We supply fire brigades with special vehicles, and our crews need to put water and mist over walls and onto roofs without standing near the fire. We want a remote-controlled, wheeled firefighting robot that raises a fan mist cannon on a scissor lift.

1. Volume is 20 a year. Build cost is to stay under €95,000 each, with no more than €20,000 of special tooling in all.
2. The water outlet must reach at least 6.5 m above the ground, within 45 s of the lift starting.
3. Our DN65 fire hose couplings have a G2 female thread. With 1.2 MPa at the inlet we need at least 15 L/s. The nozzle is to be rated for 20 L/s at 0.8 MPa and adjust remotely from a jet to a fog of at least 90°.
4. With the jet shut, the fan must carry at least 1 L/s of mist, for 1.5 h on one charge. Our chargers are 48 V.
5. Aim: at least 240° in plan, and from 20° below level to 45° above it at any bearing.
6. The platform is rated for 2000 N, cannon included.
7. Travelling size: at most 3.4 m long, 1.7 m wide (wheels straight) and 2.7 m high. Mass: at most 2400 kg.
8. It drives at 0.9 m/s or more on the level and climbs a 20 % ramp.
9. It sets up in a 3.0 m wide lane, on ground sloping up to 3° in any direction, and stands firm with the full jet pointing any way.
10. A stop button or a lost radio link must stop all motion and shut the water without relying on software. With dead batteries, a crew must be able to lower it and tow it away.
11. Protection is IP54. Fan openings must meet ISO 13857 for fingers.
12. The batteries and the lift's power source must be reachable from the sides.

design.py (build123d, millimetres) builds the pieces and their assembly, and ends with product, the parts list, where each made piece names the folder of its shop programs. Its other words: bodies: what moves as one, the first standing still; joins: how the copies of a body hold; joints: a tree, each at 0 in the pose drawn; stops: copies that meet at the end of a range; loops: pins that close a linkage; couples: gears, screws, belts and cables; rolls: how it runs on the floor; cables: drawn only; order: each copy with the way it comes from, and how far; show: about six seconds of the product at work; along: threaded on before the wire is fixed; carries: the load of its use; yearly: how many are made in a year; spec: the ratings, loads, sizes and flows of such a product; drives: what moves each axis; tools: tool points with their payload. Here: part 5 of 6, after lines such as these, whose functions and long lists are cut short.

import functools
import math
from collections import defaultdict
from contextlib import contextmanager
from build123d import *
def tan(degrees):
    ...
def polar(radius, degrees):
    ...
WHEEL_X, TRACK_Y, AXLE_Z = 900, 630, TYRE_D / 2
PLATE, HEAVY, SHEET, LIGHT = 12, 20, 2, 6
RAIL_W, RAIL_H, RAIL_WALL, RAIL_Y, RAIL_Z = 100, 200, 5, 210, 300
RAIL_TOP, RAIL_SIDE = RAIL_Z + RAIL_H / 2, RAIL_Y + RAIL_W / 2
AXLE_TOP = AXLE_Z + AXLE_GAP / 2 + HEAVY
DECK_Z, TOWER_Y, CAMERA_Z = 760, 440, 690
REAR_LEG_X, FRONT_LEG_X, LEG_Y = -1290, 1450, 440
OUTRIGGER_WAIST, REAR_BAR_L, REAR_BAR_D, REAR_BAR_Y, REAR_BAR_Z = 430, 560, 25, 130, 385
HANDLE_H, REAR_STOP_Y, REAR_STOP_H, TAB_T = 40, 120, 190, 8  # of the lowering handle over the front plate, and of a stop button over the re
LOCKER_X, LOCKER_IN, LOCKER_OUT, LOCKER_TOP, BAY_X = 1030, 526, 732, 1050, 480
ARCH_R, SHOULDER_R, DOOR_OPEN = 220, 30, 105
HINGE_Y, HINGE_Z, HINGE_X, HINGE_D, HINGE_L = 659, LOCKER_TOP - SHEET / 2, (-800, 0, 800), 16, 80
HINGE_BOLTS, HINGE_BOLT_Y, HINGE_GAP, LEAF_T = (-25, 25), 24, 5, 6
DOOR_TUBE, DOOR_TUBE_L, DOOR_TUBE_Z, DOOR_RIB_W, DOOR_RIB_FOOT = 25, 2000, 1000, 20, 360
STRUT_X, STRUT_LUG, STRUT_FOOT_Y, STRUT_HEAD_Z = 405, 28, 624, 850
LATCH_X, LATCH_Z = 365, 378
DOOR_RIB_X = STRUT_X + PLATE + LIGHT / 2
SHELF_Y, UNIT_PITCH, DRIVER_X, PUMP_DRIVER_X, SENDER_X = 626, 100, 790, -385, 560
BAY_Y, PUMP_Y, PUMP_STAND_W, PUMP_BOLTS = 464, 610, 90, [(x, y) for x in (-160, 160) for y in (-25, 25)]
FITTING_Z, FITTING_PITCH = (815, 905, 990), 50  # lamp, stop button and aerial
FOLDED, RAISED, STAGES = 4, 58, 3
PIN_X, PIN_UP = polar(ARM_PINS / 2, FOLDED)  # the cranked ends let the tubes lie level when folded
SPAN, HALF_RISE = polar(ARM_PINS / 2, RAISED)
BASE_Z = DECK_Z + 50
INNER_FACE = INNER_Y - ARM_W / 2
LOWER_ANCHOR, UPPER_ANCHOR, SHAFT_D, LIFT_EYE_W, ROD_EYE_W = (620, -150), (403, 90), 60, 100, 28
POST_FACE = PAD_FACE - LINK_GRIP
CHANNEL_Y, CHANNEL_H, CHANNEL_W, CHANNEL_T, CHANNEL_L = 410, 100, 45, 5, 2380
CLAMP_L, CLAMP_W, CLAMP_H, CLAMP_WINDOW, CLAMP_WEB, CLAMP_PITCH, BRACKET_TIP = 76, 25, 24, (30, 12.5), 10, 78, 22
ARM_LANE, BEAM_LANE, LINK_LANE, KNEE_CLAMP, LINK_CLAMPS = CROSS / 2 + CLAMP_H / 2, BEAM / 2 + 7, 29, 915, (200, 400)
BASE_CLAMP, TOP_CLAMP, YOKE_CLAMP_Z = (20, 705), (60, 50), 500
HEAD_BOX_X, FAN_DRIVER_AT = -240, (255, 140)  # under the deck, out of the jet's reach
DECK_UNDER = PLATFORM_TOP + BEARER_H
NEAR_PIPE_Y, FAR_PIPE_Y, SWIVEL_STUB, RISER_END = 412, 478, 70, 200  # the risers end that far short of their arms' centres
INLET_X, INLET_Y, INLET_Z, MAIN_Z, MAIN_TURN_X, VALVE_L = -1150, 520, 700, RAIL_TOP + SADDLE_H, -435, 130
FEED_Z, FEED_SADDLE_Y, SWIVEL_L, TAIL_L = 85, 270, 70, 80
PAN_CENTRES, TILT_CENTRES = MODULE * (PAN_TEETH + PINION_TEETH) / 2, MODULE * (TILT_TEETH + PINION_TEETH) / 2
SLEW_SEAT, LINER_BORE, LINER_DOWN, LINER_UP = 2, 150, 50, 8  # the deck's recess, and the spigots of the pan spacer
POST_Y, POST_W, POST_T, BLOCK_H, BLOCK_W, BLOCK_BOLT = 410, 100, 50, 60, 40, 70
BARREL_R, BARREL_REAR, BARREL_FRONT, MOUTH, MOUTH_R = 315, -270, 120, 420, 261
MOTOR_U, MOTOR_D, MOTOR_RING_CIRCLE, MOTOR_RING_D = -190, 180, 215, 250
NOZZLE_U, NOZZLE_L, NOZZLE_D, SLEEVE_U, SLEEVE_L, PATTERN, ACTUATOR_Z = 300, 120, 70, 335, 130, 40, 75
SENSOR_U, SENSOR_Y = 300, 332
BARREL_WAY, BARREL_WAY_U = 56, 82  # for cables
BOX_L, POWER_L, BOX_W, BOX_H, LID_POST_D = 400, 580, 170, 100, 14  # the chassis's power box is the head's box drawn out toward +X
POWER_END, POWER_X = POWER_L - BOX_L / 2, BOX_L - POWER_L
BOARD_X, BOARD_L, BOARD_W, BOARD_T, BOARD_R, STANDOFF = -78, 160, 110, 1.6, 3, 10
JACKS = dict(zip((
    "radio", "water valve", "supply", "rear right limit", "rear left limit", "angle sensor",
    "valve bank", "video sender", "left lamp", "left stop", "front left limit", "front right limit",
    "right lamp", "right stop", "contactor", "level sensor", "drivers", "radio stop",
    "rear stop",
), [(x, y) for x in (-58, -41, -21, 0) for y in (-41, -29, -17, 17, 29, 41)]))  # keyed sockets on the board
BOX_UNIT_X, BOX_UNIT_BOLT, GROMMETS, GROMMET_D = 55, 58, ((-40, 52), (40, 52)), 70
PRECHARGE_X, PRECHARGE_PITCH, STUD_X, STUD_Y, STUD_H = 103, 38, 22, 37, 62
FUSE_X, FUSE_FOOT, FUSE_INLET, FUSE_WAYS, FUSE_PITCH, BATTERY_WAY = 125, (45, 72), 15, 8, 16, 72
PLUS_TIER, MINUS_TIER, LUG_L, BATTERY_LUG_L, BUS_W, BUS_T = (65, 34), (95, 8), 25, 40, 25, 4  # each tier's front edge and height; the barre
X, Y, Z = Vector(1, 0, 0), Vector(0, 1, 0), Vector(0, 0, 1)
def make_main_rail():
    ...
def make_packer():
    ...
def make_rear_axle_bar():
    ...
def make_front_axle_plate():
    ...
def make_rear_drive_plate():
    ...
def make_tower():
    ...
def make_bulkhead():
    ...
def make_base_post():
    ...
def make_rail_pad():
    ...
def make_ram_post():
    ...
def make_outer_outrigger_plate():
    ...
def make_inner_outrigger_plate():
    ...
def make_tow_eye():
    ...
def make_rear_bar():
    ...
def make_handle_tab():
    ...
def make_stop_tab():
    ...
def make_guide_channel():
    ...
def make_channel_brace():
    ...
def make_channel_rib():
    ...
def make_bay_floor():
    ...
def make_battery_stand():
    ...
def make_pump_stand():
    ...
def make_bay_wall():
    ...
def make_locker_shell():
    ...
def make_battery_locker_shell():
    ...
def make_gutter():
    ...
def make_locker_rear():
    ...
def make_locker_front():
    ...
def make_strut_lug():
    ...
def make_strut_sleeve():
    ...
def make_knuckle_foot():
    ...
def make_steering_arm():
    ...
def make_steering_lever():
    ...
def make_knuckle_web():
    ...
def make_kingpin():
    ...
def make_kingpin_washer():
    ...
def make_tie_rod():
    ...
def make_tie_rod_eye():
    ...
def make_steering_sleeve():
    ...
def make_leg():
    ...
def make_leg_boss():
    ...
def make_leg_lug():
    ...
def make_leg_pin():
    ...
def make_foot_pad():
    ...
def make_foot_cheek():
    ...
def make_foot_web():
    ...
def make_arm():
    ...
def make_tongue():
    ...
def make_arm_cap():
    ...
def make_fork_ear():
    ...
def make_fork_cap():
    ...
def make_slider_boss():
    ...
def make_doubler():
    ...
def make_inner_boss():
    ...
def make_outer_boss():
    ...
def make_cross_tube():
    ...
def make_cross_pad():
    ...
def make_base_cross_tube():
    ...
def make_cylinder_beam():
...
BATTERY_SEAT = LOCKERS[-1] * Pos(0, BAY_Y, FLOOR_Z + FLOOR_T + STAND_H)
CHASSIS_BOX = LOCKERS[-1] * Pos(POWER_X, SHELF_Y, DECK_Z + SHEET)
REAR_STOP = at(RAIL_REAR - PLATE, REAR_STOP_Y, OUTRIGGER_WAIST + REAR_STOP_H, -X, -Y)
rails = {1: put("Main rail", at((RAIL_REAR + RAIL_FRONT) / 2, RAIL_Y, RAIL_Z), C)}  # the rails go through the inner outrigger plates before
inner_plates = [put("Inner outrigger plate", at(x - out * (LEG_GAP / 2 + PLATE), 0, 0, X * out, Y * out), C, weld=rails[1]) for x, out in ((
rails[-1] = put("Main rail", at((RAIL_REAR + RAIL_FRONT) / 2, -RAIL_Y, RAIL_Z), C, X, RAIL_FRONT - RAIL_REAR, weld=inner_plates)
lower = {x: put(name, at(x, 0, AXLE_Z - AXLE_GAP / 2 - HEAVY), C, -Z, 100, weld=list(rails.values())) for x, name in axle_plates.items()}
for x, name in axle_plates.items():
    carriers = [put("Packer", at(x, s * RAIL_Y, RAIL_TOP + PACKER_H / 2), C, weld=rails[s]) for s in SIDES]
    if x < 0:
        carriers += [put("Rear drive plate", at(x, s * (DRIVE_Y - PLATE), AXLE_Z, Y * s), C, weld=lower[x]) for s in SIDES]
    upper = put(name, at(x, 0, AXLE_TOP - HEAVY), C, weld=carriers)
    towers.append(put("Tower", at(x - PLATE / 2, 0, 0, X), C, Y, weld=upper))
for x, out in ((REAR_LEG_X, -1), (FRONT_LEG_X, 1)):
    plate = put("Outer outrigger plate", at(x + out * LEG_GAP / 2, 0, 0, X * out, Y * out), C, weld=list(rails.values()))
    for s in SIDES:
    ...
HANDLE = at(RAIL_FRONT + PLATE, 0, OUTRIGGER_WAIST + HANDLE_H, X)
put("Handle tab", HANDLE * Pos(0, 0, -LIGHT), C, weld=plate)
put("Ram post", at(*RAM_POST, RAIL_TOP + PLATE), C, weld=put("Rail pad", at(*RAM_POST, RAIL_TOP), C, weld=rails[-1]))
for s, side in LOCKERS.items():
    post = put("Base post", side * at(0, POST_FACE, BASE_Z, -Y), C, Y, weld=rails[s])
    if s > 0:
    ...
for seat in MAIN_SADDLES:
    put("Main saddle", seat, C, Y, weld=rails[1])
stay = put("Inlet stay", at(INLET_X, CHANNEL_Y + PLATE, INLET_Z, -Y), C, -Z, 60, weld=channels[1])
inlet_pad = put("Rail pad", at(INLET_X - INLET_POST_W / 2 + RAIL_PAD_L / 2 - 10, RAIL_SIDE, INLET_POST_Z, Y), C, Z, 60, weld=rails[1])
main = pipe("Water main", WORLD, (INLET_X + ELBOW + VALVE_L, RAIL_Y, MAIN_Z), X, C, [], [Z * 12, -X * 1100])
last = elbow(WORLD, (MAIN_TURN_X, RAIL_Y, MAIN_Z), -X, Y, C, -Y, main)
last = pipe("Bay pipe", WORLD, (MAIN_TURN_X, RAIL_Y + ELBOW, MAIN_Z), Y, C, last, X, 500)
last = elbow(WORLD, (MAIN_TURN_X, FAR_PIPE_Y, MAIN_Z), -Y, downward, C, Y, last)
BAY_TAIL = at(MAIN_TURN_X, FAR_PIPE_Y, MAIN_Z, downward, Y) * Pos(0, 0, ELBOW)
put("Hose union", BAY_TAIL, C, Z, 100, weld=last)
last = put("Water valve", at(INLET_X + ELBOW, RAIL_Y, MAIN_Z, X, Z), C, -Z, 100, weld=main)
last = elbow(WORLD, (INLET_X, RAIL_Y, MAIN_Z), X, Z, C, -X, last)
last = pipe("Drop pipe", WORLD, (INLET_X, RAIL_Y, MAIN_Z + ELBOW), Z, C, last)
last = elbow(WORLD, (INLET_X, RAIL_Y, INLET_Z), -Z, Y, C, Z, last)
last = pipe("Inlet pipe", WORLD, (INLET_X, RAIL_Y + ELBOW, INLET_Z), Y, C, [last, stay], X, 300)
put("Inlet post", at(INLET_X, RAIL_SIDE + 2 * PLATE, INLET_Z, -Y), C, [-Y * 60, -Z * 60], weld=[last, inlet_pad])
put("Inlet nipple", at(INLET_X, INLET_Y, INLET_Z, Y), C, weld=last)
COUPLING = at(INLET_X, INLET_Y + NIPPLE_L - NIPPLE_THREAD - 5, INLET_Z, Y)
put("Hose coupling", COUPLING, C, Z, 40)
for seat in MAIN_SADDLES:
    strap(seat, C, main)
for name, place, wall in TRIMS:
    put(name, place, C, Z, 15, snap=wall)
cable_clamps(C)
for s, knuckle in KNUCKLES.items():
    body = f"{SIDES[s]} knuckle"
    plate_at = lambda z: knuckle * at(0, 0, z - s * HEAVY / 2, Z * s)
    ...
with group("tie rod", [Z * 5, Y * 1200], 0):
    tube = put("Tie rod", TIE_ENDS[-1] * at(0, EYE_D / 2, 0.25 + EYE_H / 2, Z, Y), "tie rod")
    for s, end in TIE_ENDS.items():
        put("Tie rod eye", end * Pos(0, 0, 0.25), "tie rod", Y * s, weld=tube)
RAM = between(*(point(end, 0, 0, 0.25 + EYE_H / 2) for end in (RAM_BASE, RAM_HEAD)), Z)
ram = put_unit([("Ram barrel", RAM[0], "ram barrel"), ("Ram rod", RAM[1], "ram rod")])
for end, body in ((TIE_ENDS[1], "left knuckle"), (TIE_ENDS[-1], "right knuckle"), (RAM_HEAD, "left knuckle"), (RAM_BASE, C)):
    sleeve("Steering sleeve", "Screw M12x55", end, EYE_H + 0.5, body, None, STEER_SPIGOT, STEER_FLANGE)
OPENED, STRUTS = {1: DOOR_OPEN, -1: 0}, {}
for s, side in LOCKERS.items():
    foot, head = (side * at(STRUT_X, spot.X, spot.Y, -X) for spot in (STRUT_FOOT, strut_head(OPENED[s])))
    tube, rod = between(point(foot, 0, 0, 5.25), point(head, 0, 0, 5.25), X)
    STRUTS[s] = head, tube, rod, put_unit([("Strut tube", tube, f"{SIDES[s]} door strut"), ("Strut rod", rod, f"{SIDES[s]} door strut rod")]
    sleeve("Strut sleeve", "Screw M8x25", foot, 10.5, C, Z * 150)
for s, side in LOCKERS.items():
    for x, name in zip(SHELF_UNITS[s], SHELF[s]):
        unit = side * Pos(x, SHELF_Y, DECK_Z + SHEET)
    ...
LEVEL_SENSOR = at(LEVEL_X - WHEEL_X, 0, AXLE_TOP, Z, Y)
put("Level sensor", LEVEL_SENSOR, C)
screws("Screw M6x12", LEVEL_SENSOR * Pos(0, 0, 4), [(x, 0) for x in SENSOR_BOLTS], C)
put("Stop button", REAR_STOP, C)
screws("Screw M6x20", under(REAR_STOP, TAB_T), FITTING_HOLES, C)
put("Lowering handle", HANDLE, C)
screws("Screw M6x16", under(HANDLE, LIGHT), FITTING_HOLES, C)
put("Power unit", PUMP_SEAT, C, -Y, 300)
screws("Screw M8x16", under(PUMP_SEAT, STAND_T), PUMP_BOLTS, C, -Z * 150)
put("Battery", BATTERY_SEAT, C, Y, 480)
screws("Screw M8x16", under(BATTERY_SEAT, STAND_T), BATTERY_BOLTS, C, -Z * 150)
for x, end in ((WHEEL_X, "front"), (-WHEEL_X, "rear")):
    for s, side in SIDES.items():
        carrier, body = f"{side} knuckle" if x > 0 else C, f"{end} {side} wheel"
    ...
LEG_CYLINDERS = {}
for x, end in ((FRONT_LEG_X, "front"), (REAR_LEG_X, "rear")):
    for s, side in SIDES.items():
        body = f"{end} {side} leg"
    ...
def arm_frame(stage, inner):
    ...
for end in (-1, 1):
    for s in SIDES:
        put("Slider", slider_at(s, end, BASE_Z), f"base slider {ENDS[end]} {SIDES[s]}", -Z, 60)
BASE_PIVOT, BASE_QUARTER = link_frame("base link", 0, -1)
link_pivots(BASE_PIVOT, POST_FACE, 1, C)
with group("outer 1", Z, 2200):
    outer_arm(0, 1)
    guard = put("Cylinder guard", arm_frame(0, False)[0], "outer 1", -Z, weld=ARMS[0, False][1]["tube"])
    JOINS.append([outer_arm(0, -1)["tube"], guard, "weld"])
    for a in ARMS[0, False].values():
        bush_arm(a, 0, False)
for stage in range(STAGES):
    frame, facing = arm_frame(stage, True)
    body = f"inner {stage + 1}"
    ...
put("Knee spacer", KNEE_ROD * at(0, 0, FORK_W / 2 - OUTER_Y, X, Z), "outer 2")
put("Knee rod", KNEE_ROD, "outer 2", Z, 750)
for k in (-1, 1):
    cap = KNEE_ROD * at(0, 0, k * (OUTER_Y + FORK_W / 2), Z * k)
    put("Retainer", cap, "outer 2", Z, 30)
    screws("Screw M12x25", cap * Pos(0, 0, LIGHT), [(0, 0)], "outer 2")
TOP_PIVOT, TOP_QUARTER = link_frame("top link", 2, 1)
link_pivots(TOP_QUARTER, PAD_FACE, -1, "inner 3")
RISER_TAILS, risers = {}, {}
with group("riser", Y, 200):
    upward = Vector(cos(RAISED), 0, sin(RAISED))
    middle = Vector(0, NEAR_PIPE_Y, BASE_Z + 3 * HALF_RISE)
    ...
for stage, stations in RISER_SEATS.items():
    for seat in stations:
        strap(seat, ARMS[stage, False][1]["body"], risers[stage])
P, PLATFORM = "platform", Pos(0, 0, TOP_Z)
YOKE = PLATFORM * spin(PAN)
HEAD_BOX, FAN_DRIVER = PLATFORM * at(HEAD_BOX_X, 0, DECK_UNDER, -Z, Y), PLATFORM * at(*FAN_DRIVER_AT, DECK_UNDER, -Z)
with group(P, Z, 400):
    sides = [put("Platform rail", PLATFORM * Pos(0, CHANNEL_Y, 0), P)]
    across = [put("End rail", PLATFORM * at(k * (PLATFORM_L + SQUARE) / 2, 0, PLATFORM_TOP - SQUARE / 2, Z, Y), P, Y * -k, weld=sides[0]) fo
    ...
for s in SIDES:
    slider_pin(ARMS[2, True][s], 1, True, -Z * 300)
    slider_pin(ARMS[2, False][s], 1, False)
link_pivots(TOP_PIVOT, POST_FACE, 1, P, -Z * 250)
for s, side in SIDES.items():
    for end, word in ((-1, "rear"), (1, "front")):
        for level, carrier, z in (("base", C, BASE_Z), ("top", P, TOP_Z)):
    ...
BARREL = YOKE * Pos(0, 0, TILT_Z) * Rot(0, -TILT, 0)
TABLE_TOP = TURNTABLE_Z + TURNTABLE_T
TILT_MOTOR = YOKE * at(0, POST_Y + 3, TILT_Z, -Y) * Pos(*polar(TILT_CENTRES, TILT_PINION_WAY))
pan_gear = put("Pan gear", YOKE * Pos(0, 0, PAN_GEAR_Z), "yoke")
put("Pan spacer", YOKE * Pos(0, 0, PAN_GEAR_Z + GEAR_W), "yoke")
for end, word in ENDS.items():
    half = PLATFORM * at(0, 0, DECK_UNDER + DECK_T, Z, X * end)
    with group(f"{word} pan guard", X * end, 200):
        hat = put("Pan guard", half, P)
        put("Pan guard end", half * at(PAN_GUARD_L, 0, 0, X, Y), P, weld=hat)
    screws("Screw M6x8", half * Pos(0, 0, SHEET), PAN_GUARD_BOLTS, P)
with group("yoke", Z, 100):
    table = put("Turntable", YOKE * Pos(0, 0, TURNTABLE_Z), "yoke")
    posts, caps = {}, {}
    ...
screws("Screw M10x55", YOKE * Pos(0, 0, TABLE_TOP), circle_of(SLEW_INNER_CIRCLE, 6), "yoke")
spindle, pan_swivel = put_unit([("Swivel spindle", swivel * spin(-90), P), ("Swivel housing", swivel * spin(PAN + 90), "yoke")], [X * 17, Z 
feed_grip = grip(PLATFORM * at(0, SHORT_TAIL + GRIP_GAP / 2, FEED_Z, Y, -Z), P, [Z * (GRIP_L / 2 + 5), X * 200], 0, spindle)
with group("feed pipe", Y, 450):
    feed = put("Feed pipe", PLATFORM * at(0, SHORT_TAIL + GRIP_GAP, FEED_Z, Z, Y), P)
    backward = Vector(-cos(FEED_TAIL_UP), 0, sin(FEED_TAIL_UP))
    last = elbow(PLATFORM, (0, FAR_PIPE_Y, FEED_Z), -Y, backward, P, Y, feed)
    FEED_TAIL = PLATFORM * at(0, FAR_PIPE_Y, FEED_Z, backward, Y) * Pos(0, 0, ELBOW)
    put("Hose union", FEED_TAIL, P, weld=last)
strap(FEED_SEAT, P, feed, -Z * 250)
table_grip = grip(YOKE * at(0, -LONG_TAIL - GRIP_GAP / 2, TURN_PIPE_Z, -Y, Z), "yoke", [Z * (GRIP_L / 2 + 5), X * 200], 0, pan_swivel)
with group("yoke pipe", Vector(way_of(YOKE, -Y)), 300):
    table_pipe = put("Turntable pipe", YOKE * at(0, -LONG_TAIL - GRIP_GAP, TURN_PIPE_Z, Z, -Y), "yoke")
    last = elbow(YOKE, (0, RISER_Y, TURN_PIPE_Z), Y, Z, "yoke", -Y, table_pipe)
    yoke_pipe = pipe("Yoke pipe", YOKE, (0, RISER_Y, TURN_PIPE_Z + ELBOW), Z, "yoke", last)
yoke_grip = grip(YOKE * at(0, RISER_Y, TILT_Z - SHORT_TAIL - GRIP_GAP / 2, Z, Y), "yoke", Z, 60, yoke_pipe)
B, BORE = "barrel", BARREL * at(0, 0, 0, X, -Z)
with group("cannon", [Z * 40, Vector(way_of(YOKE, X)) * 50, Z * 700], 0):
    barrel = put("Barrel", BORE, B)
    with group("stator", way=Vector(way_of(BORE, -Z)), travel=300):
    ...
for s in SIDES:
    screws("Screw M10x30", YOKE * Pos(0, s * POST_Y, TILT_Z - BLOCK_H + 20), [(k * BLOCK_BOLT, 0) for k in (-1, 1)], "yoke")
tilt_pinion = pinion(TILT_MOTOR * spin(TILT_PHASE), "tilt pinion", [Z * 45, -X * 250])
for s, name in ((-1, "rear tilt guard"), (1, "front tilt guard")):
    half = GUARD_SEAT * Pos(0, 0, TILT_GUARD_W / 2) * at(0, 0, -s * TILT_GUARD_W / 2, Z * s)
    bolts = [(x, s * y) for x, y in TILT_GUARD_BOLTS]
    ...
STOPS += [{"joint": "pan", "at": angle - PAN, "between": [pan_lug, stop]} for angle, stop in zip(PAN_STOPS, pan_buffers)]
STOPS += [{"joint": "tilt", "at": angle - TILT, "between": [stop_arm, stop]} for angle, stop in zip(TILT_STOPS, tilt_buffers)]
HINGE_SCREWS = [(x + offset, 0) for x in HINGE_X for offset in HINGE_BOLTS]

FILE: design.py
for s, side in LOCKERS.items():
    opened, (head, tube, rod, spring) = OPENED[s], STRUTS[s]
    body, hinge = f"{SIDES[s]} door", side * at(0, HINGE_Y, HINGE_Z, X)
    door = hinge * spin(opened) * hinge.inverse() * side
    latches = {f"{body} {word} latch": door * at(s * k * LATCH_X, LOCKER_OUT, LATCH_Z, Y, -Z) for k, word in ENDS.items()}
    for x in HINGE_X:
        seat = Pos(x, HINGE_Y, HINGE_Z)
        put_unit([("Fixed leaf", side * seat, C), ("Door leaf", door * seat, body)], [-Z * 3, Y * 200])
    screws("Screw M6x8", side * Pos(0, HINGE_Y - HINGE_BOLT_Y, LOCKER_TOP), HINGE_SCREWS, C)
    with group(body, [Z * 20] * (not opened) + [Vector(way_of(door, Y)) * 300], 0):
        sheet = put("Door", door, body)
        tube_seat = door * Pos(0, LOCKER_OUT - SHEET - DOOR_TUBE / 2, DOOR_TUBE_Z)
        stiffener = put("Door tube", tube_seat, body, -Y, weld=sheet)
        ribs = [put("Door rib", door * at(k * DOOR_RIB_X, LOCKER_OUT - SHEET - DOOR_RIB_W / 2, DOOR_RIB_FOOT, X, Z), body, Y, weld=[sheet, stiffener]) for k in (-1, 1)]
        put("Strut lug", door * at(STRUT_X, *tuple(STRUT_HEAD)[:2], X, Z), body, Y, weld=[sheet, ribs[1]])
        locks = {}
        for name, latch in latches.items():
            locks[name] = put_unit([("Latch housing", latch, body), ("Latch cam", latch * spin(90 if opened else 0), name)], -Z, 30)
            put("Latch nut", latch, body, Z, 15)
    screws("Screw M6x8", door * Pos(0, HINGE_Y + HINGE_BOLT_Y, LOCKER_TOP), HINGE_SCREWS, body)
    sleeve("Strut sleeve", "Screw M8x25", head, 10.5, body)
    length = (strut_head(opened) - STRUT_FOOT).length
    joint(body, "hinge", C, body, hinge, span=(-opened, DOOR_OPEN - opened), holds_by=spring, **({} if opened else {"after": dict.fromkeys(latches, 90)}))
    STOPS.append({"joint": body, "at": DOOR_OPEN - opened, "between": spring})
    for name, latch in latches.items():
        joint(name, "hinge", body, name, latch, span=(-90, 0) if opened else (0, 90), holds_by=locks[name])
    joint(f"{body} strut", "hinge", C, f"{body} strut", tube)
    joint(f"{body} strut rod", "slide", f"{body} strut", f"{body} strut rod", tube, X, [v - length for v in GAS_SPRING[:2]])
    loop(body, f"{body} strut rod", rod)



CABLES = []
ORANGE, DARK = "#e06a10 rubber", "black rubber"


def cable(d, *route, finish=DARK, bend=3.05):
    """A run through corners, each rounded to bend x d, and through places, along their Z. A body's name says what carries those after it."""
    body, corners = C, []
    for item in route:
        if isinstance(item, str):
            body = item
        else:
            corners.append((body, item.position, Vector(way_of(item, Z))) if isinstance(item, Location) else (body, Vector(item), None))
    ways = [(b[1] - a[1]).normalized() for a, b in zip(corners, corners[1:])]
    through = []
    for (body, corner, way), a, b in zip(corners, ways[:1] + ways, ways + ways[-1:]):
        reach = bend * d * tan(a.get_angle(b) / 2) if way is None else 0
        through += [(body, corner - a * reach, a), (body, corner + b * reach, b)] if reach > 1 else [(body, corner, a if way is None else way)]
    CABLES.append({"d": d, "finish": finish, "through": [[body, [round(v, 1) for v in spot], [round(v, 3) + 0 for v in way]] for body, spot, way in through]})


def on(place, *spots):
    return [point(place, *spot) for spot in spots]


def heading(place, spot, way):
    return place * Location(Plane(spot, z_dir=way))


def clamped(body, offset, clamp=1, count=None, lift=0):
    """Through the first or second clamp of a body's brackets, that far outboard of its screw."""
    return body, *[heading(lane, (k * CLAMP_W / 2, clamp * CLAMP_PITCH - offset, lift), X) for lane, _, _ in LANES[body][:count] for k in (-1, 1)]


INNER = [arm_frame(stage, True)[0] for stage in range(STAGES)]
SOCKET_Z, GAP_Y, CROSSING_Z, CENTRE_Z = DECK_Z + 29, 470, 600, 560  # the drivers' sockets; runs beside, across and along the frame
UNIT_END = UNIT[0] / 2
DRIVER_IN, DRIVER_OUT, JACK_Z = DRIVER_X - UNIT_END, DRIVER_X + UNIT_END, STANDOFF + BOARD_T + 7
FAN_CORES, TRUNK, COAX, AIMING = (-11, -23), 10, 18.5, 27.5  # places in the clamps, outboard of the screw
LIFT_LEADS, BOWDEN, SENSOR_LEAD = (23, 11, -9), -16, 32


def crossing(x, z, low=CROSSING_Z):
    """From the right locker's wall way, under the lift, to the left one's."""
    return (x, -GAP_Y, z), (x, -GAP_Y, low), (x, GAP_Y, low), (x, GAP_Y, z)


def jack_level(name):
    return 45 + 10 * (list(JACKS).index(name) // 6)


def from_jack(box, name, reach=120):
    """From a socket of the board to just outside the box's grommet."""
    (x, y), level = JACKS[name], jack_level(name)
    return on(box, (BOARD_X + x, y, JACK_Z), (BOARD_X + x, y, level), (-BOX_L / 2 - reach + level, y, level))


def to_jack(box, name, level):
    """Down to a socket of the board from inside the box."""
    x, y = JACKS[name]
    return on(box, (BOARD_X + x, y, level), (BOARD_X + x, y, JACK_Z))


def post_lane(offset, clamp=1):
    return POST_FACE - PLATE - clamp * CLAMP_PITCH + offset


def up_the_link(offset, z, clamp=1, count=None):
    """From a run at height z, up the base post and the centring link, and along the bottom inner arm."""
    return (BASE_CLAMP[0], post_lane(offset, clamp), z), *clamped(C, offset, clamp), *clamped("base link", offset, clamp), *clamped("inner 1", offset, clamp, count)


def up_the_lift(offset, z, level, aside=0):
    """On along the inner arms, the top link and the top post to a level under the deck.

    It is clamped on both sides of every pivot, so no length is shed: each loop is 400 long at most, and folds to three diameters of radius or more.
    """
    above = [item for body in ("inner 2", "inner 3", "top link", P) for item in clamped(body, offset)]
    return *up_the_link(offset, z), *above, point(PLATFORM, TOP_CLAMP[0], post_lane(offset) + aside, level)


def to_the_cylinder(offset, z):
    return up_the_link(offset, z, 2, 4)


def lift_port(y):
    return "lift barrel", heading(LIFT[0], (LIFT_VALVE[0], -30, y), Y)


# Water: the DN65 fire hose from the pump, with its binding sleeve, and two 2 inch hoses between the riser and the frame and platform.
# These are wire-helix hose for 1.6 MPa that bends to 150 radius, 1730 and 1900 long; folded, each lies in a loop of 220 radius or more beside the left guide channel.
HOSE_SLEEVE = (INLET_X, 850, INLET_Z)
cable(78, *on(COUPLING, (0, 0, 72)), HOSE_SLEEVE, finish="#c0181c rubber")
cable(72, HOSE_SLEEVE, (INLET_X, 950, INLET_Z), (INLET_X - 50, 2250, 36), (-2050, 2050, 36), (-2900, 1750, 36), finish="#d9d6cc rubber", bend=5)
cable(64, BAY_TAIL * Pos(0, 0, TAIL_L), at(120, FAR_PIPE_Y, 860), "outer 1", RISER_TAILS[0] * at(0, 0, TAIL_L, -Z), finish="#c0181c rubber")
cable(64, "outer 3 left", RISER_TAILS[2] * Pos(0, 0, TAIL_L), P, PLATFORM * at(-620, FAR_PIPE_Y, -150), FEED_TAIL * at(0, 0, TAIL_L, -Z), finish="#d9d6cc rubber")

# Oil: each cylinder has two 16 MPa hoses from the valve bank, and a lead for its switch, sensor or holding valve. All cross behind the water hose's loop.
BANK_END = BANK[0] / 2
for k, d in enumerate((12, 12, 6)):
    def from_bank(column, lane):
        """Out of the bank's rear end, down through the shelf, and to a lane in the middle of the frame."""
        x, y, z, low = -BANK_END - 42 - 20 * k, SHELF_Y - 65 + 18 * column, DECK_Z + 40 + 25 * k, 680 - 14 * column
        return (-BANK_END, y, z), (x, y, z), (x, y, low), (x, lane, low)

    for x, s, column, lane in ((FRONT_LEG_X, 1, 3, 55), (FRONT_LEG_X, -1, 2, -18), (REAR_LEG_X, 1, 4, 55), (REAR_LEG_X, -1, 1, -91)):
        end = 1 if x > 0 else -1
        y, port = lane + 18 * (1 + end * (1 - k)), Vector(point(LEG_CYLINDERS[x, s][0], LEG_VALVE[0] + 20 * (k - 1), LEG_VALVE[1], -25 * s * end))
        out = (66, 78, 87)[k]
        cable(d, *from_bank(column, y), (-250 + end * 200, y, CENTRE_Z), (x - end * 200, y, CENTRE_Z), (x - end * out, y + s * 60, CENTRE_Z + 70 + 18 * k),
              f"{ENDS[end]} {SIDES[s]} leg barrel", port - X * ((out - 25) * end), port)
    y, port = -55 - 18 * k, Vector(point(RAM[0], RAM_VALVE[0] + 20 * (1 - k), 0, RAM_VALVE[2] + 12))
    cable(d, *from_bank(0, y), (-50, y, CENTRE_Z), (WHEEL_X + 60, y, CENTRE_Z), "ram barrel", port + Z * 70, port)
    y = 112 - 16 * k
    cable(d, *from_bank(5, y), (-110, y, 610), *to_the_cylinder(LIFT_LEADS[k], 610), *lift_port((84, 71, 60)[k]))
    if k < 2:  # pressure and return of the power unit
        x, y, z, (port_x, _, port_z) = BANK_END + 46 + 20 * k, PUMP_Y + 30 * k - 15, DECK_Z + 50 + 25 * k, point(PUMP_SEAT, *PUMP_PORTS)
        cable(14, (BANK_END, y, z), (x, y, z), (x, y, 610), (port_x, y, 610), (port_x, y, port_z))

# The Bowden cable from the lowering handle, ahead of the lift, to the manual descent on its cylinder.
cable(6, point(HANDLE), point(HANDLE, 0, 0, -170), (1150, 37, CENTRE_Z), (160, 37, CENTRE_Z), *to_the_cylinder(BOWDEN, 610), *lift_port(52), bend=8)

# 48 V from the battery through the contactor and the fuse block: one fuse and one cable for each driver.
STUD, STUD_TOP, SPLIT_X = BOX_UNIT_X + STUD_X, STANDOFF + STUD_H, POWER_END - 20


def from_lug(tier, y, core, length=LUG_L):
    return heading(CHASSIS_BOX, (FUSE_X + tier[0] + length, y, STANDOFF + tier[1] + core / 2), X)


def through_grommet(y, z, out):
    return heading(CHASSIS_BOX, (SPLIT_X, y, z), X), point(CHASSIS_BOX, POWER_END + out, y, z)


def from_fuse(way, y, z, out):
    """A twin cable is split inside its grommet; its cores go on to the lugs of its fuse and of the minus bar."""
    core = CORES[way]
    for k, tier, finish in ((1, PLUS_TIER, ORANGE), (-1, MINUS_TIER, DARK)):
        cable(core, from_lug(tier, FUSE_Y[way], core), heading(CHASSIS_BOX, (SPLIT_X, y, z + k * core / 2), X), finish=finish)
    return through_grommet(y, z, out)


battery_leads = (
    (heading(CHASSIS_BOX, (STUD + 10 + BATTERY_LUG_L, STUD_Y, STUD_TOP + BATTERY_LEAD / 2), X), 42, 66, 85, ORANGE),
    (from_lug(MINUS_TIER, BATTERY_WAY, BATTERY_LEAD, BATTERY_LUG_L), 44, 42, 60, DARK),
)
for start, y, z, out, finish in battery_leads:
    cable(BATTERY_LEAD, start, *through_grommet(y, z, out), *on(BATTERY_SEAT, (BOX_L / 2 + out, 240, BATTERY[2] + 15), (BOX_L / 2 + out, 170, BATTERY[2] + 15)), finish=finish)
cable(4, heading(CHASSIS_BOX, (STUD + 10, STUD_Y + 7, 35), X), heading(CHASSIS_BOX, (FUSE_X, FUSE_Y[-1], 35), X), finish=ORANGE)  # round the contactor, to the converter's fuse
for s in SIDES:  # the precharge unit lies across the contactor's studs
    cable(4, *on(CHASSIS_BOX, (STUD + 10, s * STUD_Y, 55), (PRECHARGE_X, s * STUD_Y, 55), (PRECHARGE_X, s * 13, 55)), finish=ORANGE)
cable(8, *from_fuse(7, 28, 29, 30), (-232, -715, 850), (-232, -715, 905), (380, -715, 905), (458, -SHELF_Y, 905), (458, -SHELF_Y, SOCKET_Z), (SENDER_X - UNIT_END, -SHELF_Y, SOCKET_Z), finish=ORANGE)
cable(16, *from_fuse(5, 20, 42, 120), (-430, -678, 885), (-920, -670, 895), (-920, -670, SOCKET_Z), (-DRIVER_OUT, -670, SOCKET_Z), finish=ORANGE)
cable(16, *from_fuse(6, 21, 63, 52), (-252, -690, 935), (920, -690, 935), (920, -670, SOCKET_Z), (DRIVER_OUT, -670, SOCKET_Z), finish=ORANGE)
cable(16, *from_fuse(4, -22, 66, 52), (-252, -560, 935), (520, -560, 935), (708, -575, 880), *crossing(708, 880, 630), (708, 575, 880), (920, 575, 890), (920, 590, SOCKET_Z), (DRIVER_OUT, 590, SOCKET_Z), finish=ORANGE)
cable(16, *from_fuse(0, -53, 41, 180), (-470, -575, 880), (-652, -575, 880), *crossing(-652, 880, 630), (-652, 575, 880), (-920, 575, 890), (-920, 590, SOCKET_Z), (-DRIVER_OUT, 590, SOCKET_Z), finish=ORANGE)
cable(24, *from_fuse(1, -46, 65, 110), (-470, -630, 850), (-690, -630, 850), *crossing(-690, 850, 630), (-690, 630, 850), (-590, 630, 850), (-500, 630, SOCKET_Z), (PUMP_DRIVER_X - UNIT_END, 630, SOCKET_Z), finish=ORANGE)
cable(24, (PUMP_DRIVER_X + UNIT_END, 672, SOCKET_Z), (-235, 672, SOCKET_Z), (-235, 668, point(PUMP_SEAT, *PUMP_TERMINAL)[2]), finish=ORANGE)
for s, side in SIDES.items():  # phases, brake and encoder of each hub drive; the front ones come down beside the rails, 60 inside the tyres at full lock
    x, y, beside = 670, s * 390, s * (RAIL_SIDE + 8)
    from_driver = lambda end: ((end * DRIVER_IN, s * 654, SOCKET_Z), (end * x, s * 654, SOCKET_Z), (end * x, s * 492, SOCKET_Z))
    cable(14, *from_driver(-1), (-x, s * 492, 640), (10 - x, s * 440, 500), (-x, y, AXLE_Z), (58 - WHEEL_X, y, AXLE_Z), finish=ORANGE)
    cable(14, *from_driver(1), (x, s * 492, 655), (x, beside, 655), (x, beside, 520), at(x - 20, beside, 400, -Z), f"{side} knuckle", at(WHEEL_X - 58, y, AXLE_Z, X), finish=ORANGE)


# 24 V and signals from the board of the chassis box.
def signal(name, x, *route):
    """From a socket, up over the units on the shelf, and along the right locker to x."""
    *_, (x0, y, z) = run = from_jack(CHASSIS_BOX, name)
    level = z + (43 if x > 0 else 150)
    cable(6, *run, (x0, y, level), (x, y, level), *route)


def to_video(y, z):
    return (455, y, z), (455, y, SOCKET_Z), (SENDER_X - UNIT_END, y, SOCKET_Z)


def to_radio(x, y):
    return (x, y, SOCKET_Z), (UNIT_END - SENDER_X, y, SOCKET_Z)


def to_fitting(s, z):
    return (LOCKER_X - 70, s * SHELF_Y, (z + 860) / 2), (LOCKER_X - 40, s * SHELF_Y, z), (LOCKER_X, s * SHELF_Y, z)


def to_limit(x, s):
    return (x, s * GAP_Y, BASE_Z), (x, s * (CHANNEL_Y + 28), BASE_Z)


def out_behind(x):
    """Down to the right locker's rear wall way, and through it."""
    return (x, -548, 960), (x, -548, 845), (x, -GAP_Y, 845)


LAMP_Z, STOP_Z, AERIAL_Z = FITTING_Z
*run, (_, y, z) = from_jack(CHASSIS_BOX, "supply")
cable(8, *run, (400, y, z), (460, y, SOCKET_Z), (SENDER_X - UNIT_END, y, SOCKET_Z))
cable(6, *to_jack(CHASSIS_BOX, "contactor", 92)[::-1], *on(CHASSIS_BOX, (PRECHARGE_X, 0, 92), (PRECHARGE_X, 0, STUD_TOP)))
cable(4, *on(CHASSIS_BOX, (PRECHARGE_X - 13, 0, 45), (BOX_UNIT_X + 18, 0, 45)))  # on to the coil and the mirror contact
signal("radio", -455, *to_radio(-455, -600))
signal("radio stop", -455, *to_radio(-455, -650))
signal("water valve", -636, *out_behind(-636), (-636, -GAP_Y, CROSSING_Z), (-636, 0, CROSSING_Z), (-700, 20, CROSSING_Z), (-1024, 20, 605), (-1024, RAIL_Y - 38, 605))
signal("level sensor", -626, *out_behind(-626), (-626, -GAP_Y, CROSSING_Z), (-626, -20, CROSSING_Z), (-760, 0, AXLE_TOP + 14), point(LEVEL_SENSOR, 0, -20, 14))
signal("rear right limit", -607, *out_behind(-607), *to_limit(-round(SPAN), -1))
signal("rear left limit", -616, *out_behind(-616)[:2], *crossing(-616, 845, CROSSING_Z + 8)[:3], (-616, GAP_Y, 735), (-640, 510, 735), (-1040, 510, 735), *to_limit(-round(PIN_X), 1))
signal("rear stop", -670, (-670, -548, 960), (-670, -548, 815), (-670, -445, 815), (-670, -445, CROSSING_Z), (-670, -20, CROSSING_Z), (-760, 0, CROSSING_Z), (-1000, 0, CROSSING_Z), (-1100, 0, 450),
       *on(REAR_STOP, (REAR_STOP_Y / 2, 450 - OUTRIGGER_WAIST - REAR_STOP_H, -35), (0, -100, -35), (0, 0, -35), (0, 0, 0)))
signal("valve bank", 608, *crossing(608, 860), (608, 674, 860), (300, 674, 930), (170, 674, 930), (170, 674, DECK_Z + SHEET + 120))
signal("video sender", 618, *crossing(618, 860), (618, 578, 860), *to_video(578, 860))
signal("left lamp", 628, *crossing(628, 860), (628, 636, 860), *to_fitting(1, LAMP_Z))
signal("left stop", 638, *crossing(638, 860), (638, 616, 860), *to_fitting(1, STOP_Z))
signal("front left limit", 648, *crossing(648, 860)[:3], (648, 450, BASE_Z - 30), (round(SPAN), 490, BASE_Z), to_limit(round(SPAN), 1)[1])
signal("front right limit", 692, (692, -505, 860), (780, -GAP_Y, BASE_Z), *to_limit(round(PIN_X), -1))
signal("right lamp", 880, *to_fitting(-1, LAMP_Z))
signal("right stop", 880, *to_fitting(-1, STOP_Z))
signal("angle sensor", 657, *crossing(657, 850, 620)[:2], (657, post_lane(SENSOR_LEAD, 2), 620), *to_the_cylinder(SENSOR_LEAD, 620),
       *on(INNER[0], (150, INNER_FACE - 2 * CLAMP_PITCH + SENSOR_LEAD, -ARM_LANE), (230, 125, 0), (330, 205, 0), (LOWER_ANCHOR[0] - 25, 205, 0)))
cable(6, (UNIT_END - SENDER_X, -672, SOCKET_Z), (-462, -672, SOCKET_Z), (-462, -SHELF_Y, AERIAL_Z + 8), (LOCKER_X - 60, -SHELF_Y, AERIAL_Z), (LOCKER_X, -SHELF_Y, AERIAL_Z))
cable(6, (LOCKER_X, SHELF_Y, AERIAL_Z), (520, SHELF_Y, AERIAL_Z), *to_video(644, 930))
for end, y in ((1, 604), (-1, 624)):  # the cameras' power and video
    x, tower = 684 if end > 0 else -712, end * (WHEEL_X - 28)
    low = 645 if end > 0 else 670  # the front lead passes under the folded lift's cylinder guard
    cable(6, (end * (WHEEL_X + PLATE / 2), 0, CAMERA_Z), (tower, 0, CAMERA_Z), (tower, 60, low), (x, 380, low), (x, 512, 670), (x, 512, 845), (x, 560, 845),
          *[(x, 560, 970), (300, y, 970)] * (end < 0), *to_video(y, 845 if end > 0 else 900))

# The trunk carries 24 V, SAFE and CAN from the chassis board through every driver to the head board; each board has one of the CAN's two end resistors.
TRUNK_D, TRUNK_IN, TRUNK_OUT, TRUNK_X, TRUNK_Z = 9, 600, 580, DRIVER_IN - 28, SOCKET_Z + 10
*run, (x, y, z) = from_jack(CHASSIS_BOX, "drivers")
cable(TRUNK_D, *run, (x - 25, y, z), (x + 40, y, 890), (TRUNK_X, -TRUNK_IN - 20, 890), (TRUNK_X, -TRUNK_IN, SOCKET_Z), (DRIVER_IN, -TRUNK_IN, SOCKET_Z))
for end, lane in ((1, 693), (-1, -708)):
    def to_wall(s):
        return (end * DRIVER_IN, s * TRUNK_OUT, SOCKET_Z), (end * TRUNK_X, s * TRUNK_OUT, SOCKET_Z), (end * TRUNK_X, s * 542, SOCKET_Z), (lane, s * 505, SOCKET_Z), (lane, s * 440, SOCKET_Z), (lane, s * 440, CROSSING_Z - 15)

    cable(TRUNK_D, *to_wall(-1), *to_wall(1)[::-1])
x = PUMP_DRIVER_X + UNIT_END
cable(TRUNK_D, (DRIVER_IN, TRUNK_IN, SOCKET_Z), (TRUNK_X, TRUNK_IN, SOCKET_Z), (TRUNK_X, TRUNK_IN, 980), (x + 28, TRUNK_IN, 980), (x + 28, TRUNK_IN, SOCKET_Z), (x, TRUNK_IN, SOCKET_Z))
cable(TRUNK_D, (PUMP_DRIVER_X - UNIT_END, TRUNK_IN, TRUNK_Z), (-DRIVER_IN, TRUNK_IN, TRUNK_Z))
FAN_SOCKET_X, FAN_IN_Z, FAN_OUT_Z, OVER_FEED = FAN_DRIVER_AT[0] - UNIT_END, 100, 113, 123
cable(TRUNK_D, (-DRIVER_IN, -TRUNK_IN, TRUNK_Z), (-650, -TRUNK_IN, TRUNK_Z), (-645, -GAP_Y - 25, TRUNK_Z), (-645, -GAP_Y - 25, 690), (-645, -150, 655), (-60, -150, 655), (-60, post_lane(TRUNK), 655),
      *up_the_lift(TRUNK, 655, FAN_IN_Z), point(PLATFORM, FAN_SOCKET_X, post_lane(TRUNK), FAN_IN_Z))
cable(TRUNK_D, P, *on(PLATFORM, (FAN_SOCKET_X, 188, FAN_IN_Z), (145, 188, FAN_IN_Z), (125, 182, 15), (-115, 182, 15), (-125, 260, 85)), *on(HEAD_BOX, (260, 25, 45), (150, 25, 45), (110, 25, 90), (BOX_UNIT_X, 25, 90), (BOX_UNIT_X, 25, 58)))
cable(TRUNK_D, P, *on(HEAD_BOX, (BOX_UNIT_X, 8, 58), (BOX_UNIT_X, 8, 90)), *to_jack(HEAD_BOX, "drivers", 90))

# The supplies of the head, up the lift: two single cores for the fan, and a twin cable for aiming.
for k, (tier, offset) in enumerate(zip((PLUS_TIER, MINUS_TIER), FAN_CORES)):
    y, out, x, lane = -34 + 13 * k, 86 - 14 * k, -100 + 14 * k, -130 - 14 * k
    run = through_grommet(y, 44, out)
    cable(CORES[3], from_lug(tier, FUSE_Y[3], CORES[3]), *run, (*run[1][:2], 660), (run[1][0], -GAP_Y + 40, 660), (run[1][0], -GAP_Y + 120, 634), (run[1][0], lane, 634), (x, lane, 634), (x, post_lane(offset), 634),
          *up_the_lift(offset, 634, FAN_IN_Z), point(PLATFORM, FAN_SOCKET_X, post_lane(offset), FAN_IN_Z))
y = post_lane(AIMING)
cable(10, *from_fuse(2, -43, 26, 40), (-240, -575, 665), (-240, -170, 670), (-75, -170, 670), (-75, y, 655), *up_the_lift(AIMING, 655, OVER_FEED, 20),
      *on(PLATFORM, (-130, y + 20, OVER_FEED), (-130, 265, 105)), *on(HEAD_BOX, (265, -30, 60), (140, -30, 60), (110, -30, 35), (BOX_UNIT_X + 25, -30, 35)))

# Through the lined pan bore and in beside the tilt axis. Each lead is tied to the turntable, and hangs under the deck in a free bight
# that is laid for the middle of the pan's range; at its ends a lead wraps three eighths of a turn at most round the swivel.
RING_LANE = (LINER_BORE / 2 + 46) / 2
GROMMET_AT = BARREL * at(BARREL_WAY_U, -BARREL_R, 0, -Y) * spin(-30)  # X is the way that the leads leave it


def into_barrel(d, offset, lift, across):
    """From the clamp on the right post, in a loop that reaches 53 degrees of tilt and stays ahead of the post, to the barrel's grommet.

    The fan's cores go through it side by side, with the small leads in a row behind them.
    """
    row, out = (6, 39) if d > 6 else (-6, 50)
    bight = heading(YOKE, (310 + across, -BARREL_R - out, 680), Vector(-1, 0, 4))
    return *clamped("yoke", offset, lift=lift), bight, B, heading(GROMMET_AT, (55, across, out), -X), heading(GROMMET_AT, (row + out - 5, across, out), -X), heading(GROMMET_AT, (row, across, 5), -Z), point(GROMMET_AT, row, across, -50)


FAN_LEADS = ((6, 142, 141, 32, -12), (11, 152, 131, 22.5, -12), (11, 164, 119, 11, 0), (11, 176, 107, -11, 12))  # the Hall sensors' lead, and three phases of 25 mm2
for k, (d, y, x, offset, across) in enumerate(FAN_LEADS):
    way, rib, motor = -84 + 14.5 * k, 62 + 12 * k, (-40 if k else -25, across - 52)
    cable(d, P, *on(PLATFORM, (FAN_SOCKET_X, y, FAN_OUT_Z), (x, y, FAN_OUT_Z), (x, -130, FAN_OUT_Z), (x, -130, 5)), heading(PLATFORM, (x, -130 + 3.05 * 11 + 5, 5), Y),
          "yoke", heading(YOKE, (*polar(RING_LANE, way), DECK_UNDER + 15), Z), heading(YOKE, (*polar(RING_LANE, way + 24), TABLE_TOP), Z),
          *on(YOKE, (*polar(RING_LANE, way + 24), TABLE_TOP + 36), (rib + 8, -130, TABLE_TOP + 30), (rib, -382, TABLE_TOP + 10), (POST_W / 2 + CLAMP_PITCH - offset, -382, YOKE_CLAMP_Z - 90)),
          *into_barrel(d, offset, 0, across), *on(BARREL, (65 if k else 85, -140, motor[1]), (60 if k else 75, *motor), (MOTOR_U + FAN_MOTOR_L, *motor)), finish=ORANGE if d > 6 else DARK)


def from_axis_driver(y):
    return on(HEAD_BOX, (BOX_UNIT_X - 7, y, 54), (-60, y, 72), (-BOX_L / 2 - 30, y, 72))


def through_the_bore(k):
    """A bight under the deck, then up beside the swivel and out over the back of the turntable."""
    x, y = polar(54 + 12 * (k % 2), 232 - 9 * (k // 2))
    return (*on(PLATFORM, (-135 + 8 * k, -240 - 7 * k, 42), (-135 + 8 * k, -110 - 9 * k, 42), (-y - 20, -110 - 9 * k, 50), (-y, x, 60), (-y, x, 150)),
            "yoke", *on(YOKE, (x, y, 255), (-85 - 9 * k, y - 10, 255)))


def over_the_pipe(k):
    """Along the turntable and over the water pipe to the clamp, in which the small leads lie two deep."""
    offset, lift, z = -32 + 6 * (k // 2), 3 - 6 * (k % 2), 318 + 8 * k
    x = POST_W / 2 + CLAMP_PITCH - offset
    return *on(YOKE, (-85 - 9 * k, -340, 240), (-85 - 9 * k, -340, z), (x, lift - 340, z + 10), (x, -382 + lift, YOKE_CLAMP_Z - 60)), *into_barrel(6, offset, lift, 20.5 - 6.5 * k)


*_, (x, y, z) = run = from_axis_driver(29)
cable(8, P, *run, *on(PLATFORM, (-150, -285, 85), (PAN_CENTRES + GEARMOTOR_X, -285, 94), (PAN_CENTRES + GEARMOTOR_X, GEARMOTOR_END, 94)))
motor_end = Vector(point(TILT_MOTOR, GEARMOTOR_X, GEARMOTOR_END, -GEARBOX_H / 2))
cable(8, P, *from_axis_driver(41), *through_the_bore(5), *on(YOKE, (-130, 95, 255), (120, 95, 255)), motor_end - Z * 170, motor_end)
cable(6, P, *from_axis_driver(-29), *through_the_bore(4), *over_the_pipe(4), *on(BARREL, (ACTUATOR_U - 110, -90, ACTUATOR_Z), (ACTUATOR_U - 110, -22, ACTUATOR_Z)))
cable(6, P, *from_jack(HEAD_BOX, "left lamp", 90), *through_the_bore(3), *over_the_pipe(3), *on(BARREL, (190, -200, 15), (200, -100, -95)), point(GUN_VALVE, 95, -38, 75))
y = post_lane(COAX)
VIDEO = ((SENDER_X + UNIT_END, 590, SOCKET_Z), (657, 590, SOCKET_Z), (657, GAP_Y - 15, SOCKET_Z), (657, GAP_Y - 15, 585), (657, y, 585), *up_the_lift(COAX, 585, OVER_FEED, 18),
         *on(PLATFORM, (-105, y + 18, OVER_FEED), (-135, 60, 20), (-135, -128, 20)))

leads = (
    ((P, *from_jack(HEAD_BOX, "radio", 90), *through_the_bore(0)), DETECTOR, (-55, 27, 50)),
    ((P, *from_jack(HEAD_BOX, "angle sensor", 90), *through_the_bore(1)), THERMAL, (-55, 0, 50)),
    ((*VIDEO, *through_the_bore(2)[2:]), THERMAL, (-55, 8, 62)),  # the camera's coaxial lead runs unbroken to the video sender
)
for k, (start, sensor, spot) in enumerate(leads):
    u, z = BARREL_WAY_U - 14 + 8 * k, 14 - 12 * k
    cable(6, *start, *over_the_pipe(k), *on(BARREL, (66, 0, 45 + 8 * k), (u, 270, z), (u, 329, z), (SENSOR_U - 74, 322, z)), *on(sensor, (-74, *spot[1:]), spot))

if __name__ == "__main__":
    assembly = Compound(children=[
        *[place * make_main_rail() for place in PLACES["Main rail"]],  # Main rail
        *[place * make_rear_axle_bar() for place in PLACES["Rear axle bar"]],  # Rear axle bar
        *[place * make_front_axle_plate() for place in PLACES["Front axle plate"]],  # Front axle plate
        *[place * make_packer() for place in PLACES["Packer"]],  # Packer
        *[place * make_rear_drive_plate() for place in PLACES["Rear drive plate"]],  # Rear drive plate
        *[place * make_tower() for place in PLACES["Tower"]],  # Tower
        *[place * make_inner_outrigger_plate() for place in PLACES["Inner outrigger plate"]],  # Inner outrigger plate
        *[place * make_outer_outrigger_plate() for place in PLACES["Outer outrigger plate"]],  # Outer outrigger plate
        *[place * make_rear_bar() for place in PLACES["Rear bar"]],  # Rear bar
        *[place * make_tow_eye() for place in PLACES["Tow eye"]],  # Tow eye
        *[place * make_handle_tab() for place in PLACES["Handle tab"]],  # Handle tab
        *[place * make_stop_tab() for place in PLACES["Stop tab"]],  # Stop tab
        *[place * make_ram_post() for place in PLACES["Ram post"]],  # Ram post
        *[place * make_rail_pad() for place in PLACES["Rail pad"]],  # Rail pad
        *[place * make_base_post() for place in PLACES["Base post"]],  # Base post
        *[place * make_base_bracket() for place in PLACES["Base bracket"]],  # Base bracket
        *[place * make_bulkhead() for place in PLACES["Bulkhead"]],  # Bulkhead
        *[place * make_bay_floor() for place in PLACES["Bay floor"]],  # Bay floor
        *[place * make_bay_wall() for place in PLACES["Bay wall"]],  # Bay wall
        *[place * make_strut_lug() for place in PLACES["Strut lug"]],  # Strut lug
        *[place * make_guide_channel() for place in PLACES["Guide channel"]],  # Guide channel
        *[place * make_channel_brace() for place in PLACES["Channel brace"]],  # Channel brace
        *[place * make_channel_rib() for place in PLACES["Channel rib"]],  # Channel rib
        *[place * make_locker_shell() for place in PLACES["Locker shell"]],  # Locker shell
        *[place * make_battery_locker_shell() for place in PLACES["Battery locker shell"]],  # Battery locker shell
        *[place * make_gutter() for place in PLACES["Gutter"]],  # Gutter
        *[place * make_locker_rear() for place in PLACES["Locker rear"]],  # Locker rear
        *[place * make_locker_front() for place in PLACES["Locker front"]],  # Locker front
        *[place * make_battery_stand() for place in PLACES["Battery stand"]],  # Battery stand
        *[place * make_pump_stand() for place in PLACES["Pump stand"]],  # Pump stand
        *[place * make_main_saddle() for place in PLACES["Main saddle"]],  # Main saddle
        *[place * make_inlet_stay() for place in PLACES["Inlet stay"]],  # Inlet stay
        *[place * make_inlet_post() for place in PLACES["Inlet post"]],  # Inlet post
        *[place * make_water_main() for place in PLACES["Water main"]],  # Water main
        *[place * make_elbow() for place in PLACES["Elbow"]],  # Elbow
        *[place * make_bay_pipe() for place in PLACES["Bay pipe"]],  # Bay pipe
        *[place * make_hose_union() for place in PLACES["Hose union"]],  # Hose union
        *[place * make_water_valve() for place in PLACES["Water valve"]],  # Water valve
        *[place * make_drop_pipe() for place in PLACES["Drop pipe"]],  # Drop pipe
        *[place * make_inlet_pipe() for place in PLACES["Inlet pipe"]],  # Inlet pipe
        *[place * make_inlet_nipple() for place in PLACES["Inlet nipple"]],  # Inlet nipple
        *[place * make_hose_coupling() for place in PLACES["Hose coupling"]],  # Hose coupling
        *[place * make_pipe_strap() for place in PLACES["Pipe strap"]],  # Pipe strap
        *[place * round_screw(6, 12, 10.5, 3.3) for place in PLACES["Screw M6x12"]],  # Screw M6x12
        *[place * make_bay_trim() for place in PLACES["Bay trim"]],  # Bay trim
        *[place * make_shelf_trim() for place in PLACES["Shelf trim"]],  # Shelf trim
        *[place * make_wall_trim() for place in PLACES["Wall trim"]],  # Wall trim
        *[place * make_cable_clamp() for place in PLACES["Cable clamp"]],  # Cable clamp
        *[place * round_screw(6, 30, 10.5, 3.3) for place in PLACES["Screw M6x30"]],  # Screw M6x30
        *[place * make_knuckle_foot() for place in PLACES["Knuckle foot"]],  # Knuckle foot
        *[place * make_knuckle_web() for place in PLACES["Knuckle web"]],  # Knuckle web
        *[place * make_steering_lever() for place in PLACES["Steering lever"]],  # Steering lever
        *[place * make_leg_bush() for place in PLACES["Leg bush"]],  # Leg bush
        *[place * make_kingpin_washer() for place in PLACES["Kingpin washer"]],  # Kingpin washer
        *[place * make_kingpin_shim() for place in PLACES["Kingpin shim"]],  # Kingpin shim
        *[place * make_kingpin() for place in PLACES["Kingpin"]],  # Kingpin
        *[place * cap_screw(8, 16) for place in PLACES["Screw M8x16"]],  # Screw M8x16
        *[place * cap_screw(8, 14) for place in PLACES["Screw M8x14"]],  # Screw M8x14
        *[place * make_steering_arm() for place in PLACES["Steering arm"]],  # Steering arm
        *[place * make_tie_rod() for place in PLACES["Tie rod"]],  # Tie rod
        *[place * make_tie_rod_eye() for place in PLACES["Tie rod eye"]],  # Tie rod eye
        *[place * make_ram_barrel() for place in PLACES["Ram barrel"]],  # Ram barrel
        *[place * make_ram_rod() for place in PLACES["Ram rod"]],  # Ram rod
        *[place * make_steering_sleeve() for place in PLACES["Steering sleeve"]],  # Steering sleeve
        *[place * cap_screw(12, 55) for place in PLACES["Screw M12x55"]],  # Screw M12x55
        *[place * make_strut_tube() for place in PLACES["Strut tube"]],  # Strut tube
        *[place * make_strut_rod() for place in PLACES["Strut rod"]],  # Strut rod
        *[place * make_strut_sleeve() for place in PLACES["Strut sleeve"]],  # Strut sleeve
        *[place * cap_screw(8, 25) for place in PLACES["Screw M8x25"]],  # Screw M8x25
        *[place * make_wheel_driver() for place in PLACES["Wheel driver"]],  # Wheel driver
        *[place * make_pump_driver() for place in PLACES["Pump driver"]],  # Pump driver
        *[place * make_video_sender() for place in PLACES["Video sender"]],  # Video sender
        *[place * make_valve_bank() for place in PLACES["Valve bank"]],  # Valve bank
        *[place * make_lamp() for place in PLACES["Lamp"]],  # Lamp
        *[place * make_stop_button() for place in PLACES["Stop button"]],  # Stop button
        *[place * make_aerial() for place in PLACES["Aerial"]],  # Aerial
        *[place * make_camera() for place in PLACES["Camera"]],  # Camera
        *[place * round_screw(6, 20, 10.5, 3.3) for place in PLACES["Screw M6x20"]],  # Screw M6x20
        *[place * make_limit_switch() for place in PLACES["Limit switch"]],  # Limit switch
        *[place * make_lock_pin() for place in PLACES["Lock pin"]],  # Lock pin
        *[place * make_level_sensor() for place in PLACES["Level sensor"]],  # Level sensor
        *[place * make_lowering_handle() for place in PLACES["Lowering handle"]],  # Lowering handle
        *[place * make_converter() for place in PLACES["Converter"]],  # Converter
        *[place * make_radio() for place in PLACES["Radio"]],  # Radio
        *[place * make_box_tray() for place in PLACES["Box tray"]],  # Box tray
        *[place * make_power_tray() for place in PLACES["Power tray"]],  # Power tray
        *[place * make_lid_post() for place in PLACES["Lid post"]],  # Lid post
        *[place * make_box_end() for place in PLACES["Box end"]],  # Box end
        *[place * make_standoff() for place in PLACES["Standoff"]],  # Standoff
        *[place * make_grommet() for place in PLACES["Grommet"]],  # Grommet
        *[place * make_controller_board() for place in PLACES["Controller board"]],  # Controller board
        *[place * make_contactor() for place in PLACES["Contactor"]],  # Contactor
        *[place * make_precharge() for place in PLACES["Precharge"]],  # Precharge
        *[place * make_fuse_block() for place in PLACES["Fuse block"]],  # Fuse block
        *[place * make_bus_link() for place in PLACES["Bus link"]],  # Bus link
        *[place * round_screw(4, 8, 8, 3.1) for place in PLACES["Screw M4x8"]],  # Screw M4x8
        *[place * make_lid_gasket() for place in PLACES["Lid gasket"]],  # Lid gasket
        *[place * make_power_gasket() for place in PLACES["Power gasket"]],  # Power gasket
        *[place * make_box_lid() for place in PLACES["Box lid"]],  # Box lid
        *[place * make_power_lid() for place in PLACES["Power lid"]],  # Power lid
        *[place * make_power_unit() for place in PLACES["Power unit"]],  # Power unit
        *[place * make_battery() for place in PLACES["Battery"]],  # Battery
        *[place * make_drive_motor() for place in PLACES["Drive motor"]],  # Drive motor
        *[place * make_drive_hub() for place in PLACES["Drive hub"]],  # Drive hub
        *[place * cap_screw(10, 25) for place in PLACES["Screw M10x25"]],  # Screw M10x25
        *[place * make_rim() for place in PLACES["Rim"]],  # Rim
        *[place * make_tyre() for place in PLACES["Tyre"]],  # Tyre
        *[place * hexagon(21, 8.8, 14, 25) for place in PLACES["Wheel bolt"]],  # Wheel bolt
        *[place * make_leg() for place in PLACES["Leg"]],  # Leg
        *[place * make_leg_boss() for place in PLACES["Leg boss"]],  # Leg boss
        *[place * make_leg_lug() for place in PLACES["Leg lug"]],  # Leg lug
        *[place * make_leg_pin() for place in PLACES["Leg pin"]],  # Leg pin
        *[place * make_foot_pad() for place in PLACES["Foot pad"]],  # Foot pad
        *[place * make_foot_cheek() for place in PLACES["Foot cheek"]],  # Foot cheek
        *[place * make_foot_web() for place in PLACES["Foot web"]],  # Foot web
        *[place * make_leg_barrel() for place in PLACES["Leg barrel"]],  # Leg barrel
        *[place * make_leg_rod() for place in PLACES["Leg rod"]],  # Leg rod
        *[place * make_slider() for place in PLACES["Slider"]],  # Slider
        *[place * make_link_tie() for place in PLACES["Link tie"]],  # Link tie
        *[place * make_centring_link() for place in PLACES["Centring link"]],  # Centring link
        *[place * make_hose_bracket() for place in PLACES["Hose bracket"]],  # Hose bracket
        *[place * make_cable_bracket() for place in PLACES["Cable bracket"]],  # Cable bracket
        *[place * make_link_sleeve() for place in PLACES["Link sleeve"]],  # Link sleeve
        *[place * make_link_shim() for place in PLACES["Link shim"]],  # Link shim
        *[place * make_arm() for place in PLACES["Arm"]],  # Arm
        *[place * make_outer_boss() for place in PLACES["Outer boss"]],  # Outer boss
        *[place * make_arm_cap() for place in PLACES["Arm cap"]],  # Arm cap
        *[place * make_tongue() for place in PLACES["Tongue"]],  # Tongue
        *[place * make_tall_saddle() for place in PLACES["Tall saddle"]],  # Tall saddle
        *[place * make_cylinder_guard() for place in PLACES["Cylinder guard"]],  # Cylinder guard
        *[place * make_pivot_bush() for place in PLACES["Pivot bush"]],  # Pivot bush
        *[place * make_inner_boss() for place in PLACES["Inner boss"]],  # Inner boss
        *[place * make_cross_tube() for place in PLACES["Cross tube"]],  # Cross tube
        *[place * make_cross_pad() for place in PLACES["Cross pad"]],  # Cross pad
        *[place * make_base_cross_tube() for place in PLACES["Base cross tube"]],  # Base cross tube
        *[place * make_hanger() for place in PLACES["Hanger"]],  # Hanger
        *[place * make_link_pad() for place in PLACES["Link pad"]],  # Link pad
        *[place * make_rest_pad() for place in PLACES["Rest pad"]],  # Rest pad
        *[place * make_angle_sensor() for place in PLACES["Angle sensor"]],  # Angle sensor
        *[place * make_long_slider_pin() for place in PLACES["Long slider pin"]],  # Long slider pin
        *[place * make_slider_boss() for place in PLACES["Slider boss"]],  # Slider boss
        *[place * make_slider_shim() for place in PLACES["Slider shim"]],  # Slider shim
        *[place * make_lift_barrel() for place in PLACES["Lift barrel"]],  # Lift barrel
        *[place * make_lift_rod() for place in PLACES["Lift rod"]],  # Lift rod
        *[place * make_shaft_spacer() for place in PLACES["Shaft spacer"]],  # Shaft spacer
        *[place * make_cylinder_shaft() for place in PLACES["Cylinder shaft"]],  # Cylinder shaft
        *[place * make_axle_holder() for place in PLACES["Axle holder"]],  # Axle holder
        *[place * cap_screw(12, 20) for place in PLACES["Screw M12x20"]],  # Screw M12x20
        *[place * make_thrust_washer() for place in PLACES["Thrust washer"]],  # Thrust washer
        *[place * make_centre_pin() for place in PLACES["Centre pin"]],  # Centre pin
        *[place * make_retainer() for place in PLACES["Retainer"]],  # Retainer
        *[place * cap_screw(12, 25) for place in PLACES["Screw M12x25"]],  # Screw M12x25
        *[place * make_short_slider_pin() for place in PLACES["Short slider pin"]],  # Short slider pin
        *[place * make_fork_ear() for place in PLACES["Fork ear"]],  # Fork ear
        *[place * make_fork_cap() for place in PLACES["Fork cap"]],  # Fork cap
        *[place * make_doubler() for place in PLACES["Doubler"]],  # Doubler
        *[place * make_cylinder_beam() for place in PLACES["Cylinder beam"]],  # Cylinder beam
        *[place * make_cylinder_lug() for place in PLACES["Cylinder lug"]],  # Cylinder lug
        *[place * make_knee_pin() for place in PLACES["Knee pin"]],  # Knee pin
        *[place * make_knee_shim() for place in PLACES["Knee shim"]],  # Knee shim
        *[place * make_low_saddle() for place in PLACES["Low saddle"]],  # Low saddle
        *[place * make_arm_panel() for place in PLACES["Arm panel"]],  # Arm panel
        *[place * make_knee_spacer() for place in PLACES["Knee spacer"]],  # Knee spacer
